**Background**

Light vans wear out the ball joints that link the front control arm to the steering knuckle. Workshops press the old joint out and a new one in. We want to sell a sealed replacement joint, complete with its nut, as a mid-priced part: cost matters, but not ahead of safety. Volume is 100,000 a year.

We are a chassis-parts maker with machining, press, moulding, heat treatment and assembly departments, and the usual outside suppliers of castings, forgings, springs, rubber, coatings and standard hardware.

**Goals**

- Tilt at least 20° from centre in every direction, with unlimited rotation.
- Turning torque of 1.5 to 6 N m, also once fitted in the arm.
- Axial play of at most 0.2 mm under ±1 kN.
- Pull-out force of at least 25 kN. The joint must stay captive even when its bearing has worn away.
- No maintenance for life.

**Constraints**

- Arm: a plain through bore, 45.7 H8, in a steel eye 68 mm across. The pivot centre lies 2 mm inside the eye's knuckle-side face. The joint is pressed in from that side and may reach 28 mm behind the face.
- Knuckle: its boss runs from 29 to 60.5 mm from the pivot centre. Its hole tapers 1:10 on diameter, narrowing away from the pivot, and is 20 mm at a gauge line 35.5 mm from the centre. Our taper must hold 20 ±0.05 mm there.
- Nut: M16 × 1.5, 24 mm spanner, 120 N m. Nothing may stand more than 25 mm beyond the knuckle's far face.
- Peak loads: 5 kN along the stud either way and 6 kN across it through the pivot centre, possibly together. The joint must stay put in the arm.
- Mass: at most 650 g with the nut.
- Environment: -40 to 80 °C, water, road salt and grit.

# The design

Heights are measured from the ball's centre, positive toward the knuckle.

**What the wheel does to the joint**

1. *The side load sizes the stud.* The knuckle grips it from 29 mm, so 6 kN at the centre gives 6,000 × 29 = 174 N m there. The pull tries to draw the ball out of the housing and the housing out of the arm. The push acts on whatever closes the rear.

**Which end to close**

2. *I load the ball from the rear.* The alternative is a solid base with the mouth formed over the ball, which puts the 25 kN pull-out load on a formed lip. A lip 1.8 mm thick, reaching 2 mm inward on a 41.3 mm circle, would see 6 × (25,000/130) × 2/1.8² = 712 MPa in bending, too much for steel soft enough to roll. A thicker one takes more force to form, right against the plastic. Loaded from the rear, the pull meets a solid mouth with a 30 mm throat against a 35 mm ball. In service the rolled lip takes the push, at 142 MPa by the same sum for 5 kN, and the seat's preload, which at its worst 12 kN adds 342 MPa until warming relaxes it. That may pass the yield of C10C, even as rolling hardens it.

3. *The seat is clamped solid, with no spring behind it.* A spring would take up wear, but 4 mm for it would push even a rolled cover out to 28.8 mm behind the arm's face, where 28 is allowed. With a screwed plug 8 mm thick it would be 32 mm, and about 70 g heavier, nearly all the mass allowance. A 3 mm cover under a rolled lip ends 24.8 mm behind the face. The price is that wear shows as play, and the joint is then replaced.

**Ball, plastic and steel inside a 45.7 mm bore**

4. *The ball is 35 mm.* A 1.5 mm plastic wall makes the housing's bore 38 mm, and leaves 3.5 mm of steel under the knurl's teeth. A 38 mm ball would need a 41 mm bore, which removes the shoulder that locates the 41 mm cover. A 30 mm ball would cut the bearing area by 27%.

5. *The seat is acetal.* It is slippery, and takes up little water, so the torque stays steadier than with polyamide. Its fingers wrap 33° past the equator. The neck's fillet starts at 55° on the ball, so at 22° of tilt the fingers still bear on the sphere. Between the grease belt and the finger ends the projected area is about 215 mm², so the pull gives 5,000/215 = 23 MPa. With the side load I estimate a mean of 42 MPa on the loaded side. That is about what unconfined acetal bears at 80 °C, so the design relies on the steel around the thin wall.

6. *Crush pads set the preload.* Tolerances along the axis add up to 0.4 mm either way. Eighteen pads under the seat are moulded 1 mm high and crushed to 0.5 mm as the cover meets its shoulder. I estimate 8 to 9 kN for this, 12 at worst. Warming then relaxes the plastic until the torque settles. Under the push the pads carry 5,000/(18 × 5 × 1.8) = 31 MPa, on top of the remaining preload.

**Holding in the arm without pinching the ball**

7. *A straight knurl grips the arm.* Its crests are 46 ±0.05 mm, so they are 0.21 to 0.35 mm tight in the H8 bore. A plain barrel that tight would bear all over and squeeze the housing harder; here 0.3 mm lands at 1.29 mm pitch bite in. A 56.5 mm flange sets the depth and takes the press tool.

8. *The seat has room for the bore to close.* I estimate that fitting closes the bore by up to 0.16 mm a side at the skirt and 0.06 at the equator. The skirt therefore stands 0.28 mm clear of the bore, and a grease belt 0.2 mm deep keeps the equator off the ball.

**A stud that is thin at the neck and thick at the knuckle**

9. *The waist is 17.5 mm.* Bending there is 6,000 × 16.8/(π × 17.5³/32) = 192 MPa, and the pull adds 21. At the knuckle's face, 20.65 mm across, bending is 201 MPa, without the grip's edge pressure and fretting. The neck's 3 mm fillet raises the bending to an estimated peak of 316 MPa, about 350 with the pull, against an endurance of about 390. That calls for 42CrMo4, quenched and tempered to about 31 HRC.

10. *Neck and mouth stop the tilt together.* The neck widens at 18° a side and the mouth flares at 40°, so at 22° they meet along a line instead of at an edge.

11. *The nut is thin.* The cone carries the side load, so a 12 mm nut will do. The stud's tip stands 21 mm beyond the knuckle, or about 22.5 after the cone draws in. A 16 mm nut with the same free end would break the 25 mm limit. An 8 mm hexagon socket in the tip holds the stud, and lies outside the tightened nut. At 120 N m the clamp force is about 120/(0.2 × 0.016) = 37.5 kN, or 224 MPa in the thread; a thin nut of class 04 is proved at 380.

**Keeping grit out while the stud spins and tilts**

12. *The boot is chloroprene, 1.5 mm thick.* Its rim sits in a housing groove behind a 48.5 mm bead. A wire ring of 47.5 mm bore holds it there, so the rim can't pull off over the bead.

13. *The small collar runs on a plain land.* The knuckle pushes it 7 mm down, and the bulged dome gives slack for tilt. The dome alone would not hold the collar up at large tilt, so a 23.5 mm shoulder on the stud keeps it against the knuckle. The shoulder still passes the 30 mm throat at assembly.

**Making, at 100,000 a year**

- Housing: C10C, cold forged as a cup without undercuts; bore, socket, shoulder and groove turned; knurled, phosphated and oiled.
- Stud: cold headed with its shoulder and key socket, thread rolled, ball and neck turned, hardened, then ground, polished and oiled. Hardening removes the useful stress that thread rolling leaves.
- Seat: injection moulded as an open cup, so that it leaves its core and passes over the ball.
- Cover: S355 strip, blanked, dished and zinc plated.
- Boot: compression moulded and stripped over its mandrel, hence rounded corners and a thin wall.
- Rings: spring wire, coiled tighter than they sit, painted.
- Bought: the nylon-insert lock nut and lithium grease.

**Assembly**

1. Grease the seat and push it over the ball.
2. Press both into the housing from the rear, thread first; the socket closes the fingers.
3. Press the cover to its shoulder, dish outward, and roll the lip.
4. Warm the joint; measure torque, play and tilt.
5. Fit the small ring to the empty boot, whose collar can still fold.
6. Grease the boot, slide it over the stud and stretch its rim into the groove.
7. Open the large ring over the boot and release it into its groove.
8. Run the nut on as far as its insert.

**Check against the brief**

- Tilt and rotation: met, 22° every way, and unlimited.
- Torque, 1.5 to 6 N m: to be tested, loose and in an arm; I expect 2 to 5.
- Play, 0.2 mm: to be tested.
- Pull-out, 25 kN: to be tested. Captive when worn: met, the mouth is 5 mm smaller than the ball.
- Depth behind the arm's face: met, 24.8 mm.
- Arm bore and eye: met, 0.21 to 0.35 mm tight, with the flange inside the 68 mm eye.
- Taper: met, 20 ±0.02 mm at the gauge line.
- Thread and spanner: met. 120 N m: met with a nut of class 04 or better, which the order must name. Beyond the knuckle: met, about 22.5 mm.
- Mass: met, 575 g.
- Peak loads: to be tested. The neck's estimated 350 MPa is only about 10% under its endurance, and the housing's mouth and the seat at 80 °C are unproven. The stud's fatigue at the knuckle's face must be worked out before release.
- Staying put in the arm: to be tested. The knurl alone resists the pull.
- Sealing for life, -40 to 80 °C: to be tested, and wear with it.
- Road salt: not shown. Oiled phosphate protects little, so the housing needs a better coating, such as zinc-nickel.
- Mid-price: not costed.

Weak spots still open: the seat has little margin when hot, and needs a stronger plastic if it creeps. Closing loads the lip harder than service does, so samples must show that it stays tight. First its yielding must be worked out, and the lip thickened if need be: 3.2 mm of depth is free behind it. The boot is stretched by an estimated 15% at the tilt stop. The rim's 34% drawn squeeze will be much less in practice, as the rubber stretches and the ring gives.

design.py (build123d, millimetres) builds the pieces and their assembly, and ends with product, the parts list, where each made piece names the folder of its shop programs. Its other words: bodies: what moves as one, the first standing still; joins: how the copies of a body hold; joints: a tree, each at 0 in the pose drawn; holds_by: the pair that keeps a setting, or hand, or load; flexible: thin and springy; stops: copies that meet at the end of a range; order: each copy with the way it comes from, and how far; show: about six seconds of the product at work; stands: false if it is held, hung or bolted down; mounted: what a wall, door or bench holds; set: formed after fitting; comes_out: pulls right out; slings: cloth or cord fast to two bodies; part_of: the larger machine; yearly: how many are made in a year; spec: the ratings, loads, sizes and flows of such a product; turn: leaves its place by turning; tolerances: datums, sizes and fits that matter, by piece.

FILE: design.py
"""Press-in suspension ball joint for a light van: knurled housing, ball stud, seat, cover, boot, two rings and a lock nut."""
import math

from build123d import *


# Ball stud; heights on the stud, seat and housing run from the ball's centre toward the nut
BALL_D = 35
BALL_FLAT = -16.5  # a flat on the ball's pole leaves room for grease
NECK_D, NECK_FILLET, NECK_ANGLE = 17.5, 3, 18  # from its waist the neck grows as a cone to a shoulder and a plain land
SHOULDER_D, SHOULDER_W, SHOULDER_FILLET, BACK_ANGLE = 23.5, 0.7, 0.8, 45  # keeps the boot's collar on the land as the stud tilts
GAUGE_D, GAUGE_Z, CONE_TAPER = 20, 35.5, 1 / 10  # mates with the knuckle's seat: taper 1:10, 20 mm at the gauge line
CONE_Z = 28.5  # the cone runs on under the boot's collar, to the land
CONE_END, CONE_CHAMFER = 55.5, 0.8
THREAD_D, PITCH, THREAD_Z = 16, 1.5, 57.5  # M16 x 1.5 to ISO 261
TIP_Z, TIP_CHAMFER = 81.5, 1
KEY_AF, KEY_DEPTH = 8, 6  # an ISO 2936 hexagon key holds the stud while the lock nut is turned
KNUCKLE_NEAR, KNUCKLE_FAR = 29, 60.5  # the faces of the knuckle's boss: one pushes the boot's collar down, the nut seats on the other
TILT = 22  # degrees each way, until the neck meets the housing's mouth

# Ball seat, clamped between the housing's mouth and the cover
SEAT_WALL, SEAT_HOLE_D = 1.5, 13
SEAT_WRAP = 33  # degrees past the equator: the fingers reach the neck's fillet at full tilt
BELT_DEPTH, BELT = 0.2, 14  # a grease belt, so many degrees either side of the equator, keeps the seat's and the arm's press fits off the ball
SEAT_GRIP = 0.04  # the cover's preload presses the ball so far into the socket, on diameter
SEAT_PRESS = 0.04  # moulded so tight at the equator; below it the skirt has draft, until the preload swells that out
SKIRT_RELIEF, SKIRT_TOP, SKIRT_STEP = 0.3, -1.5, 1  # the skirt stands clear of the bore, which closes as the knurl is pressed into the arm
SLITS, SLIT_W, CHANNEL_DEPTH = 6, 1, 0.4  # a channel leads grease from the hole to each slit
RIBS, RIB_W = 18, 2
POCKET_D, POCKET_TOP, POCKET_LAND, POCKET_DRAFT, SEAT_FILLET = 22, -10.5, 1, 1, 0.5
PAD_L, PAD_W, PAD_H = 5, 1.8, 0.5  # a crush pad under each rib, as the cover leaves it
PAD_CRUSH = 0.5  # the pads are moulded so much higher: they take up the tolerances and set the preload

# Cover
COVER_D, COVER_T, COVER_PLAY, COVER_TOP = 41, 3, 0.3, -18
DISH_D, DISH_DEPTH, DISH_SLOPE, DISH_BEND = 12, 1.5, 25, 5  # holds the grease

# Housing
KNURL_D, TEETH, TOOTH_DEPTH, TOOTH_LAND, LEAD_IN = 46, 112, 0.5, 0.3, 30  # presses into the arm's 45.7 H8 bore
FLANGE_D, FLANGE_Z, FLANGE_T, EDGE = 56.5, 2, 4, 0.4
RELIEF_D, RELIEF_W = 44.8, 2  # lets the flange seat flat on the arm
GROOVE_D, GROOVE_W = 45, 7.1  # takes the boot's rim
BEAD_D, BEAD_EDGE = 48.5, 0.6  # square behind and larger than the large ring's bore, so that the rim can't pull off
THROAT_D, MOUTH_Z = 30, 14.5
ENTRY_D = 38.8  # a lead-in gathers the seat's open fingers into the bore
LIP_T, LIP_REACH = 1.8, 2  # rolled tight over the cover, which seals the rear

# Boot, at its free height; heights run from its rim
BOOT_WALL = 1.5
BOOT_SQUEEZE = 0.5  # each collar is so much tighter, a side, than what it seals on
RIM_D, RIM_H, LARGE_GROOVE_D, LARGE_GROOVE_W = 51.5, 2.7, 47.8, 3.2
DOME_D, DOME_START, DOME_SHOULDER, DOME_FILLET, SEAM_H = 53, 8.5, 12.8, 4, 0.15
COLLAR_D, COLLAR_Z, SMALL_GROOVE_D, SMALL_GROOVE_W, COLLAR_FACE = 26, 25.3, 24.4, 1.7, 28.7
COLLAR_ROOT = 24
GREASE_R, GREASE_DEPTH, GREASE_PITCH = 0.5, 0.25, 1.6  # two grooves keep grease where the stud turns in the collar
DUST_LIP_D, DUST_LIP_W, BOOT_H, BOOT_EDGE = 28, 1.6, 30, 0.5

# Rings; crossing, gap and clock positions in degrees
RING_WIRE = 1.5
LARGE_STEP, LARGE_CROSSING, LARGE_CLOCK = 1.6, 65, -102
SMALL_GAP, SMALL_CLOCK = 5, 20
RING_BITE = 0.15  # each ring sinks so far into the rubber

# Lock nut: M16 x 1.5, 24 mm spanner; a thin nut, as the cone carries the side load
NUT_AF, NUT_CORNER_D, NUT_HEX, NUT_H, NUT_BEVEL = 24, 27.5, 8.5, 12, 35
NUT_Z, NUT_CLOCK = 73.5, -2  # run on as far as its insert
CROWN_D, CROWN_FILLET, CROWN_MOUTH_D = 23.6, 2.2, 18
INSERT_D, INSERT_H = 20, 2.9


def tan(degrees):
    return math.tan(math.radians(degrees))


def polar(radius, degrees):
    return radius * math.cos(math.radians(degrees)), radius * math.sin(math.radians(degrees))


def corners(sketch, *points):
    """The corners of a section at these (radius, height) points."""
    return [sketch.vertices().sort_by_distance((*point, 0))[0] for point in points]


BALL_R = BALL_D / 2
SOCKET_R = BALL_R - SEAT_GRIP / 2
BORE_R = BALL_R + SEAT_WALL
SEAT_R = BORE_R + SEAT_PRESS / 2
LAND_D = GAUGE_D + CONE_TAPER * (GAUGE_Z - CONE_Z)
CONE_SMALL_D = GAUGE_D - CONE_TAPER * (CONE_END - GAUGE_Z)
ROLL_D = THREAD_D - 0.65 * PITCH  # the run-out keeps the diameter that the thread is rolled from
SEAT_BASE = COVER_TOP + PAD_H
PAD_R = (POCKET_D / 2 + BALL_R) / 2
FLANGE_TOP = FLANGE_Z + FLANGE_T
GROOVE_TOP = FLANGE_TOP + GROOVE_W
SOCKET_END = (THROAT_D / 2, math.sqrt(BORE_R**2 - (THROAT_D / 2) ** 2))
ENTRY_Z = COVER_TOP + (ENTRY_D / 2 - BORE_R) / tan(LEAD_IN)
COVER_Z = COVER_TOP - COVER_T
RECESS_R = (COVER_D + COVER_PLAY) / 2
LIP_R = RECESS_R + LIP_T
REAR_Z = COVER_Z - LIP_T
KNURL_Z = COVER_Z + (KNURL_D / 2 - LIP_R) / tan(LEAD_IN)
RELIEF_Z = FLANGE_Z - RELIEF_W
RELIEF_FLOOR = RELIEF_Z + (KNURL_D - RELIEF_D) / 2 / tan(LEAD_IN)
LARGE_RING_R = (LARGE_GROOVE_D + RING_WIRE) / 2 - RING_BITE
SMALL_RING_R = (SMALL_GROOVE_D + RING_WIRE) / 2 - RING_BITE

# The neck's fillet leaves the ball at latitude BLEND. At full tilt the neck's cone lies along the flare of the housing's mouth.
BLEND = math.degrees(math.acos((NECK_D / 2 + NECK_FILLET) / (BALL_R + NECK_FILLET)))
NECK_OFFSET = polar(BALL_R + NECK_FILLET, BLEND + NECK_ANGLE)[0] - NECK_FILLET
NECK_ROOT = polar(BALL_R, math.degrees(math.acos(NECK_OFFSET / BALL_R)) - NECK_ANGLE)
FLARE = TILT + NECK_ANGLE
MOUTH_R = NECK_OFFSET / math.cos(math.radians(FLARE)) + MOUTH_Z * tan(FLARE)
FLARE_Z = MOUTH_Z - (MOUTH_R - THROAT_D / 2) / tan(FLARE)

# The boot's collar fills the land between the shoulder and the knuckle. The shoulder's back is a cone that meets the neck.
LAND_Z = KNUCKLE_NEAR - (BOOT_H - COLLAR_ROOT)
SHOULDER_Z = LAND_Z - SHOULDER_W
SHOULDER_BACK = (SHOULDER_D / 2 - NECK_ROOT[0] - (SHOULDER_Z - NECK_ROOT[1]) * tan(NECK_ANGLE)) / (tan(BACK_ANGLE) - tan(NECK_ANGLE))
NECK_END = (SHOULDER_D / 2 - SHOULDER_BACK * tan(BACK_ANGLE), SHOULDER_Z - SHOULDER_BACK)


def make_ball_stud():
    pole = (math.sqrt(BALL_R**2 - BALL_FLAT**2), BALL_FLAT)
    shoulder = [(SHOULDER_D / 2, SHOULDER_Z), (SHOULDER_D / 2, LAND_Z), (LAND_D / 2, LAND_Z)]
    with BuildPart() as stud:
        with BuildSketch(Plane.XZ) as section:
            with BuildLine():
                ThreePointArc(pole, (BALL_R, 0), NECK_ROOT)
                Polyline(NECK_ROOT, NECK_END, *shoulder, (LAND_D / 2, CONE_Z), (CONE_SMALL_D / 2, CONE_END),
                         (ROLL_D / 2, CONE_END + CONE_CHAMFER), (ROLL_D / 2, THREAD_Z), (THREAD_D / 2, THREAD_Z),
                         (THREAD_D / 2, TIP_Z - TIP_CHAMFER), (THREAD_D / 2 - TIP_CHAMFER, TIP_Z), (0, TIP_Z), (0, BALL_FLAT), pole)
            make_face()
            fillet(corners(section, NECK_ROOT, NECK_END), NECK_FILLET)
            fillet(corners(section, *shoulder[:2]), EDGE)
            fillet(corners(section, shoulder[2]), SHOULDER_FILLET)
        revolve(axis=Axis.Z)
        with BuildSketch(Plane.XY.offset(TIP_Z)):
            RegularPolygon(KEY_AF / 2, 6, major_radius=False)
        extrude(amount=-KEY_DEPTH, mode=Mode.SUBTRACT)
    return stud.part


def make_housing():
    bead = [(BEAD_D / 2, MOUTH_Z), (BEAD_D / 2, GROOVE_TOP)]
    groove = [(GROOVE_D / 2, GROOVE_TOP), (GROOVE_D / 2, FLANGE_TOP)]
    flange = [(FLANGE_D / 2, FLANGE_TOP), (FLANGE_D / 2, FLANGE_Z)]
    with BuildPart() as housing:
        with BuildSketch(Plane.XZ) as section:
            with BuildLine():
                # Socket, throat, mouth, bead, boot groove, flange and barrel
                RadiusArc((BORE_R, 0), SOCKET_END, -BORE_R)
                Polyline(SOCKET_END, (THROAT_D / 2, FLARE_Z), (MOUTH_R, MOUTH_Z), *bead, *groove, *flange,
                         (RELIEF_D / 2, FLANGE_Z), (RELIEF_D / 2, RELIEF_FLOOR), (KNURL_D / 2, RELIEF_Z), (KNURL_D / 2, KNURL_Z), (LIP_R, COVER_Z))
                # Rolled lip, the cover's recess, lead-in and bore
                RadiusArc((LIP_R, COVER_Z), (RECESS_R, REAR_Z), LIP_T)
                Polyline((RECESS_R, REAR_Z), (RECESS_R - LIP_REACH, REAR_Z), (RECESS_R - LIP_REACH, COVER_Z), (RECESS_R, COVER_Z),
                         (RECESS_R, COVER_TOP), (ENTRY_D / 2, COVER_TOP), (BORE_R, ENTRY_Z), (BORE_R, 0))
            make_face()
            chamfer(corners(section, *flange), EDGE)
            fillet(corners(section, *bead), BEAD_EDGE)
            fillet(corners(section, *groove, (RELIEF_D / 2, FLANGE_Z)), EDGE)
        revolve(axis=Axis.Z)
        # Straight knurl
        with BuildSketch(Plane.XY.offset(RELIEF_FLOOR)):
            half_gap = (math.pi * KNURL_D / TEETH - TOOTH_LAND) / 2
            with PolarLocations(KNURL_D / 2, TEETH):
                Polygon((-TOOTH_DEPTH, 0), (0, -half_gap), (0, half_gap), align=None)
        extrude(amount=REAR_Z - RELIEF_FLOOR, mode=Mode.SUBTRACT)
    return housing.part


def make_ball_seat(pad_h=PAD_H, draft=0):
    """As it sits in the closed joint; it is moulded with higher pads, draft and open fingers."""
    hole = (SEAT_HOLE_D / 2, -math.sqrt(SOCKET_R**2 - (SEAT_HOLE_D / 2) ** 2))
    skirt_r = SEAT_R - SKIRT_RELIEF
    skirt = [(r + z * tan(draft), z) for r, z in ((SEAT_R, SKIRT_TOP), (skirt_r, SKIRT_TOP - SKIRT_STEP), (skirt_r, SEAT_BASE))]
    below = SEAT_BASE - 1
    lean = (POCKET_TOP - below) * tan(POCKET_DRAFT)
    roof_r = BALL_R - lean - POCKET_LAND
    # The base is cored out to an even wall, under a roof at 45 degrees, between ribs.
    with BuildPart() as pocket:
        with BuildSketch(Plane.XZ):
            Polygon((POCKET_D / 2, below), (BALL_R, below), (BALL_R - lean, POCKET_TOP), (roof_r, POCKET_TOP),
                    (POCKET_D / 2 + lean, POCKET_TOP - (roof_r - POCKET_D / 2 - lean)), align=None)
        extrude(amount=BORE_R, both=True)
        for side in (1, -1):
            flank = Rot(0, 0, side * 180 / RIBS) * Pos(0, -side * RIB_W / 2, SEAT_BASE) * Rot(side * (90 + POCKET_DRAFT), 0, 0)
            split(bisect_by=Plane(flank), keep=Keep.TOP)
        fillet(pocket.edges() - pocket.faces().sort_by(Axis.Z)[0].edges(), SEAT_FILLET)
    with BuildPart() as seat:
        with BuildSketch(Plane.XZ):
            with BuildLine():
                RadiusArc(hole, polar(SOCKET_R, -BELT), -SOCKET_R)
                ThreePointArc(polar(SOCKET_R, -BELT), (BALL_R + BELT_DEPTH, 0), polar(SOCKET_R, BELT))
                finger = RadiusArc(polar(SOCKET_R, BELT), polar(SOCKET_R, SEAT_WRAP), -SOCKET_R)
                TangentArc(finger @ 1, polar(SEAT_R, SEAT_WRAP), tangent=finger % 1)
                RadiusArc(polar(SEAT_R, SEAT_WRAP), (SEAT_R, 0), SEAT_R)
                Polyline((SEAT_R, 0), *skirt, (SEAT_HOLE_D / 2, SEAT_BASE), hole)
            make_face()
        revolve(axis=Axis.Z)
        with PolarLocations(0, RIBS, start_angle=180 / RIBS):
            add(pocket.part, mode=Mode.SUBTRACT)
        # Crush pads, which keep their volume at any height
        with BuildSketch(Plane.XY.offset(SEAT_BASE)):
            with PolarLocations(PAD_R, RIBS):
                Rectangle(PAD_L, PAD_W * PAD_H / pad_h)
        extrude(amount=-pad_h)
        # Grease channels, and the slits between the fingers
        with PolarLocations(0, SLITS // 2, angular_range=180):
            Torus(BALL_R + CHANNEL_DEPTH - SLIT_W / 2, SLIT_W / 2, rotation=(90, 0, 0), mode=Mode.SUBTRACT)
        with BuildSketch(*[Plane.YZ.rotated((0, 0, k * 360 / SLITS)) for k in range(SLITS)]):
            with Locations((0, BALL_R / 2)):
                SlotCenterToCenter(BALL_R, SLIT_W, rotation=90)
        extrude(amount=BALL_D, mode=Mode.SUBTRACT)
    return seat.part


def make_cover():
    inner = [(DISH_D / 2, COVER_T - DISH_DEPTH), (DISH_D / 2 + DISH_DEPTH / tan(DISH_SLOPE), COVER_T)]
    outer = [(r + COVER_T * tan(DISH_SLOPE / 2), z - COVER_T) for r, z in inner]
    with BuildPart() as cover:
        with BuildSketch(Plane.XZ) as section:
            Polygon((0, -DISH_DEPTH), *outer, (COVER_D / 2, 0), (COVER_D / 2, COVER_T), *inner[::-1], (0, COVER_T - DISH_DEPTH), align=None)
            fillet(corners(section, inner[0], outer[1]), DISH_BEND)
            fillet(corners(section, inner[1], outer[0]), DISH_BEND + COVER_T)
        revolve(axis=Axis.Z)
    return cover.part


def make_boot():
    rim_bore_r, collar_bore_r = GROOVE_D / 2 - BOOT_SQUEEZE, LAND_D / 2 - BOOT_SQUEEZE
    large_top, small_top = RIM_H + LARGE_GROOVE_W, COLLAR_Z + SMALL_GROOVE_W
    slope = math.degrees(math.atan2((DOME_D - COLLAR_D) / 2, COLLAR_Z - DOME_SHOULDER))
    inner_r, inner_shoulder = DOME_D / 2 - BOOT_WALL, DOME_SHOULDER - BOOT_WALL * tan(slope / 2)
    rim = [(RIM_D / 2, 0), (RIM_D / 2, RIM_H), (LARGE_GROOVE_D / 2, RIM_H), (LARGE_GROOVE_D / 2, large_top), (RIM_D / 2 - BOOT_EDGE, large_top)]
    dome = [(DOME_D / 2, DOME_START), (DOME_D / 2, DOME_SHOULDER)]
    collar = [(COLLAR_D / 2, COLLAR_Z), (SMALL_GROOVE_D / 2, COLLAR_Z), (SMALL_GROOVE_D / 2, small_top), (COLLAR_D / 2, small_top)]
    lip = [(DUST_LIP_D / 2, COLLAR_FACE), (DUST_LIP_D / 2, BOOT_H), (DUST_LIP_D / 2 - DUST_LIP_W, BOOT_H), (DUST_LIP_D / 2 - DUST_LIP_W - BOOT_EDGE, COLLAR_FACE)]
    bore = [(collar_bore_r, COLLAR_FACE), (collar_bore_r, COLLAR_ROOT), (inner_r - (COLLAR_ROOT - inner_shoulder) * tan(slope), COLLAR_ROOT)]
    inside = [(inner_r, inner_shoulder), (inner_r, DOME_START)]
    seam = Vector(DOME_D / 2 - DOME_FILLET, DOME_SHOULDER - DOME_FILLET * tan(slope / 2)) + Vector(polar(DOME_FILLET, slope / 2))
    # The rim seals in the housing's groove, the collar on the stud, and the dust lip against the knuckle.
    # The knuckle pushes the collar 7 mm down, onto the stud's land and shoulder, and the dome bulges: that is its slack for the tilt.
    with BuildPart() as boot:
        with BuildSketch(Plane.XZ) as section:
            Polygon((rim_bore_r, 0), *rim, *dome, *collar, *lip, *bore, *inside, (BEAD_D / 2, GROOVE_W), (rim_bore_r, GROOVE_W), align=None)
            fillet(corners(section, *dome), DOME_FILLET)
            fillet(corners(section, *inside), DOME_FILLET - BOOT_WALL)
            fillet(corners(section, *rim, *lip[:3], *bore, (BEAD_D / 2, GROOVE_W)), BOOT_EDGE)
            with Locations(seam):
                Circle(SEAM_H)
            with Locations((collar_bore_r + GREASE_DEPTH - GREASE_R, (COLLAR_ROOT + COLLAR_FACE) / 2)), GridLocations(0, GREASE_PITCH, 1, 2):
                Circle(GREASE_R, mode=Mode.SUBTRACT)
        revolve(axis=Axis.Z)
    return boot.part


def make_large_ring():
    """Two flat turns side by side, as on a key ring: between the two ends the wire crosses from one to the other."""
    with BuildPart() as ring:
        with BuildSketch(Plane.XZ):
            with Locations((LARGE_RING_R, 0), (LARGE_RING_R, LARGE_STEP)):
                Circle(RING_WIRE / 2)
        revolve(axis=-Axis.Z, revolution_arc=360 - LARGE_CROSSING)
        with BuildLine():
            Helix(LARGE_STEP * 360 / LARGE_CROSSING, LARGE_STEP, LARGE_RING_R)
        with BuildSketch(Plane.XZ):
            with Locations((LARGE_RING_R, 0)):
                Circle(RING_WIRE / 2)
        sweep(is_frenet=True)
    return ring.part


def make_small_ring():
    with BuildPart() as ring:
        with BuildSketch(Plane.XZ):
            with Locations((SMALL_RING_R, 0)):
                Circle(RING_WIRE / 2)
        revolve(axis=Axis.Z, revolution_arc=360 - SMALL_GAP)
    return ring.part


def make_lock_nut():
    corner_r, insert_top = NUT_CORNER_D / 2, NUT_HEX + INSERT_H
    bevel = (corner_r - CROWN_D / 2) * tan(NUT_BEVEL)
    with BuildPart() as nut:
        with BuildSketch(Plane.XZ) as section:
            Polygon((THREAD_D / 2, 0), (CROWN_D / 2, 0), (corner_r, bevel), (corner_r, NUT_HEX - bevel), (CROWN_D / 2, NUT_HEX),
                    (CROWN_D / 2, NUT_H), (CROWN_MOUTH_D / 2, NUT_H), (CROWN_MOUTH_D / 2, insert_top), (INSERT_D / 2, insert_top),
                    (INSERT_D / 2, NUT_HEX), (THREAD_D / 2, NUT_HEX), align=None)
            fillet(corners(section, (CROWN_D / 2, NUT_H), (corner_r, bevel), (corner_r, NUT_HEX - bevel)), CROWN_FILLET)
            fillet(corners(section, (CROWN_MOUTH_D / 2, NUT_H)), EDGE)
        revolve(axis=Axis.Z)
        with BuildSketch():
            RegularPolygon(NUT_AF / 2, 6, major_radius=False)
        extrude(amount=NUT_H, mode=Mode.INTERSECT)
    return nut.part


def make_nut_insert():
    with BuildPart() as insert:
        with BuildSketch():
            Circle(INSERT_D / 2)
            Circle(THREAD_D / 2, mode=Mode.SUBTRACT)
        extrude(amount=INSERT_H)
    return insert.part


CENTRE = [0, 0, FLANGE_D / 2]
FRONT, REAR = [-1, 0, 0], [1, 0, 0]


def along(height, clock=0):
    return Location(CENTRE, (0, -90, 0)) * Location((0, 0, height), (0, 0, clock))


if __name__ == "__main__":
    assembly = Compound(children=[
        along(0) * make_housing(),  # Housing-1
        along(0) * make_ball_seat(),  # Ball seat-1
        along(0) * make_ball_stud(),  # Ball stud-1
        along(COVER_Z) * make_cover(),  # Cover-1
        along(FLANGE_TOP) * make_boot(),  # Boot-1
        along(FLANGE_TOP + RIM_H + (LARGE_GROOVE_W - LARGE_STEP) / 2, LARGE_CLOCK) * make_large_ring(),  # Large ring-1
        along(FLANGE_TOP + COLLAR_Z + SMALL_GROOVE_W / 2, SMALL_CLOCK) * make_small_ring(),  # Small ring-1
        along(NUT_Z, NUT_CLOCK) * make_lock_nut(),  # Lock nut-1
        along(NUT_Z + NUT_HEX) * make_nut_insert(),  # Nut insert-1
    ])

NUT = "thin nylon-insert lock nut M16x1.5"
product = {
    "name": "Suspension ball joint",
    "yearly": 100000,
    "part_of": "van front suspension",
    "stands": False,
    "mounted": ["Housing-1"],

    "pieces": {
        "Housing": {"folder": "housing", "material": "cold-heading steel C10C", "finish": "blackened steel", "set": True},
        "Ball seat": {"folder": "ball_seat", "material": "acetal (POM)", "finish": "white plastic", "set": True},
        "Ball stud": {"folder": "ball_stud", "material": "alloy steel 42CrMo4", "finish": "steel",
                      "threads": [{"male": True, "d": THREAD_D, "pitch": PITCH, "from": [0, 0, THREAD_Z], "to": [0, 0, TIP_Z]}]},
        # The cover's strip is S355MC, the cold-forming kind
        "Cover": {"folder": "cover", "material": "structural steel S355", "finish": "zinc steel"},
        "Boot": {"folder": "boot", "material": "rubber CR", "finish": "black rubber"},
        "Large ring": {"folder": "large_ring", "material": "spring steel", "finish": "#1668b0 paint", "flexible": True},
        "Small ring": {"folder": "small_ring", "material": "spring steel", "finish": "#1668b0 paint", "flexible": True},
        "Lock nut": {"bought": NUT, "finish": "zinc steel", "material": "steel",
                     "threads": [{"male": False, "d": THREAD_D, "pitch": PITCH, "from": [0, 0, 0], "to": [0, 0, NUT_HEX]}]},
        # The insert is sold with a plain, smaller bore, in which the stud forms this thread and is locked
        "Nut insert": {"bought": NUT, "finish": "#23236e plastic", "material": "PA6",
                       "threads": [{"male": False, "d": THREAD_D, "pitch": PITCH, "from": [0, 0, 0], "to": [0, 0, INSERT_H]}]},
    },
    "bodies": {
        "housing": ["Housing-1", "Ball seat-1", "Cover-1", "Boot-1", "Large ring-1"],
        "stud": ["Ball stud-1", "Small ring-1"],  # the ring tilts with the stud, but doesn't spin with it
        "nut": ["Lock nut-1", "Nut insert-1"],
    },
    "joins": [
        ["Ball seat-1", "Housing-1", "press"],
        ["Housing-1", "Cover-1", "stake"],  # the lip is rolled over all round
        ["Large ring-1", "Boot-1", "clamp"],
        ["Boot-1", "Housing-1", "clamp"],  # by the large ring
        ["Small ring-1", "Boot-1", "clamp"],
        ["Boot-1", "Ball stud-1", "clamp"],  # by the small ring; in steering the stud slips in the greased collar
    ],
    "joints": [
        # The stud tilts by TILT in all, whichever way, and spins without end; the cover presses the seat on the ball
        {"name": "swivel", "type": "ball", "on": "housing", "moves": "stud", "at": CENTRE, "axis": FRONT,
         "range": {"tilt": [-TILT, TILT], "lean": [-TILT, TILT], "turn": [-180, 180]}, "holds_by": ["Ball seat-1", "Ball stud-1"]},
        # From off the stud's tip to the knuckle's face, which belongs to the vehicle
        {"name": "nut", "type": "screw", "on": "stud", "moves": "nut", "at": CENTRE, "axis": REAR, "pitch": PITCH,
         "range": [-360 * (TIP_Z - NUT_Z) / PITCH, 360 * (NUT_Z - KNUCKLE_FAR) / PITCH], "comes_out": True},
    ],
    "stops": [{"joint": f"swivel.{way}", "at": end, "between": ["Ball stud-1", "Housing-1"]} for way in ("tilt", "lean") for end in (-TILT, TILT)],
    "slings": [["Boot-1", "housing", "stud"]],  # a rubber dome, which stretches and folds as the stud tilts, and is no stop
    "order": [
        {"put": ["Housing-1"]},
        # Seat and boot are greased first, and it is the housing's mouth that closes the fingers as the seat is pressed in
        {"group": "ball", "steps": [{"put": ["Ball stud-1"]}, {"put": ["Ball seat-1"], "from": REAR, "travel": 30}]},
        {"put": ["@ball"], "from": REAR, "travel": 110},
        # The cover crushes the pads with up to 12 kN as the lip is rolled; the joint is then warmed until its torque has settled at 2 to 5 N m
        {"put": ["Cover-1"], "from": REAR, "travel": 10},
        # The small ring goes on while the collar is empty and can fold; over the stud it would be opened too far.
        {"group": "boot", "steps": [{"put": ["Boot-1"]}, {"put": ["Small ring-1"], "from": FRONT, "travel": 10}]},
        {"put": ["@boot"], "from": FRONT, "travel": 80},
        {"put": ["Large ring-1"], "from": FRONT, "travel": 80},  # opened just enough to pass the bead: the dome gives way under it
        {"put": ["Lock nut-1", "Nut insert-1"], "from": FRONT, "travel": 12},
    ],
    "show": [
        {"move": {"nut": 1440}, "seconds": 1.2},
        {"move": {"swivel.tilt": 20}, "seconds": 0.7},
        {"move": {"swivel.tilt": 0, "swivel.lean": 20}, "seconds": 0.7},
        {"move": {"swivel.tilt": -20, "swivel.lean": 0}, "seconds": 0.7},
        {"move": {"swivel.tilt": 0, "swivel.lean": -20}, "seconds": 0.7},
        {"move": {"swivel.lean": 0}, "seconds": 0.6},
        {"move": {"swivel.turn": 40}, "seconds": 0.6},
        {"move": {"swivel.turn": 0, "nut": 0}, "seconds": 1},
    ],
    # Along the axis these limits add up to 0.4 either way at worst, which the seat's crush pads take up.
    "tolerances": {
        "Housing": {"general": "ISO 2768-mK", "datums": [[(KNURL_D + FLANGE_D) / 4, 0, FLANGE_Z], [BORE_R, 0, SEAT_BASE / 2]],
                    "features": [{"at": [BORE_R, 0, SEAT_BASE / 2], "size": "H8", "ra": 1.6},
                                 {"at": [(ENTRY_D + COVER_D) / 4, 0, COVER_TOP], "place": 0.03},  # from the socket's centre: both are cut in one pass
                                 {"at": [*polar(KNURL_D / 2, 180 / TEETH), KNURL_Z / 2], "size": [-0.05, 0.05]}],  # the knurl's crests: 0.2 to 0.35 tight in the arm
                    "sphere": {"d": 2 * BORE_R, "size": "H8", "ra": 1.6}},
        "Ball seat": {"features": [{"at": [SEAT_R, 0, -SLIT_W], "size": [-0.1, 0.1]},
                                   {"at": [PAD_R, 0, COVER_TOP], "place": 0.1}],  # the pads as moulded, from the socket's centre
                      "sphere": {"d": 2 * SOCKET_R, "size": [-0.1, 0.1], "wall": [-0.05, 0.05]}},
        "Ball stud": {"general": "ISO 2768-mK",
                      "features": [{"at": [LAND_D / 2, 0, (LAND_Z + CONE_Z) / 2], "size": "h8", "ra": 0.4}],
                      "cone": {"d": GAUGE_D, "z": GAUGE_Z, "size": [-0.02, 0.02], "angle_minutes": [-3, 3], "ra": 0.8},
                      "sphere": {"d": BALL_D, "size": [-0.01, 0.01], "roundness": 0.01, "ra": 0.1}},
    },
    "spec": {
        "size": [NUT_Z + NUT_H - REAR_Z, FLANGE_D, FLANGE_D],
        "grams": 575,
        "use": "vehicle, outdoor, wet",
        "celsius": [-40, 80],
        "mates": [["Ball stud-1", "M16x1.5"]],
        "loads": [  # pull, push, and the wheel's side load, which passes through the ball's centre
            {"on": "Ball stud-1", "newtons": 5000, "way": FRONT, "at": [-GAUGE_Z, 0, CENTRE[2]]},
            {"on": "Ball stud-1", "newtons": 5000, "way": REAR, "at": [-GAUGE_Z, 0, CENTRE[2]]},
            {"on": "Ball stud-1", "newtons": 6000, "way": [0, 1, 0], "at": CENTRE},
        ],
    },
}
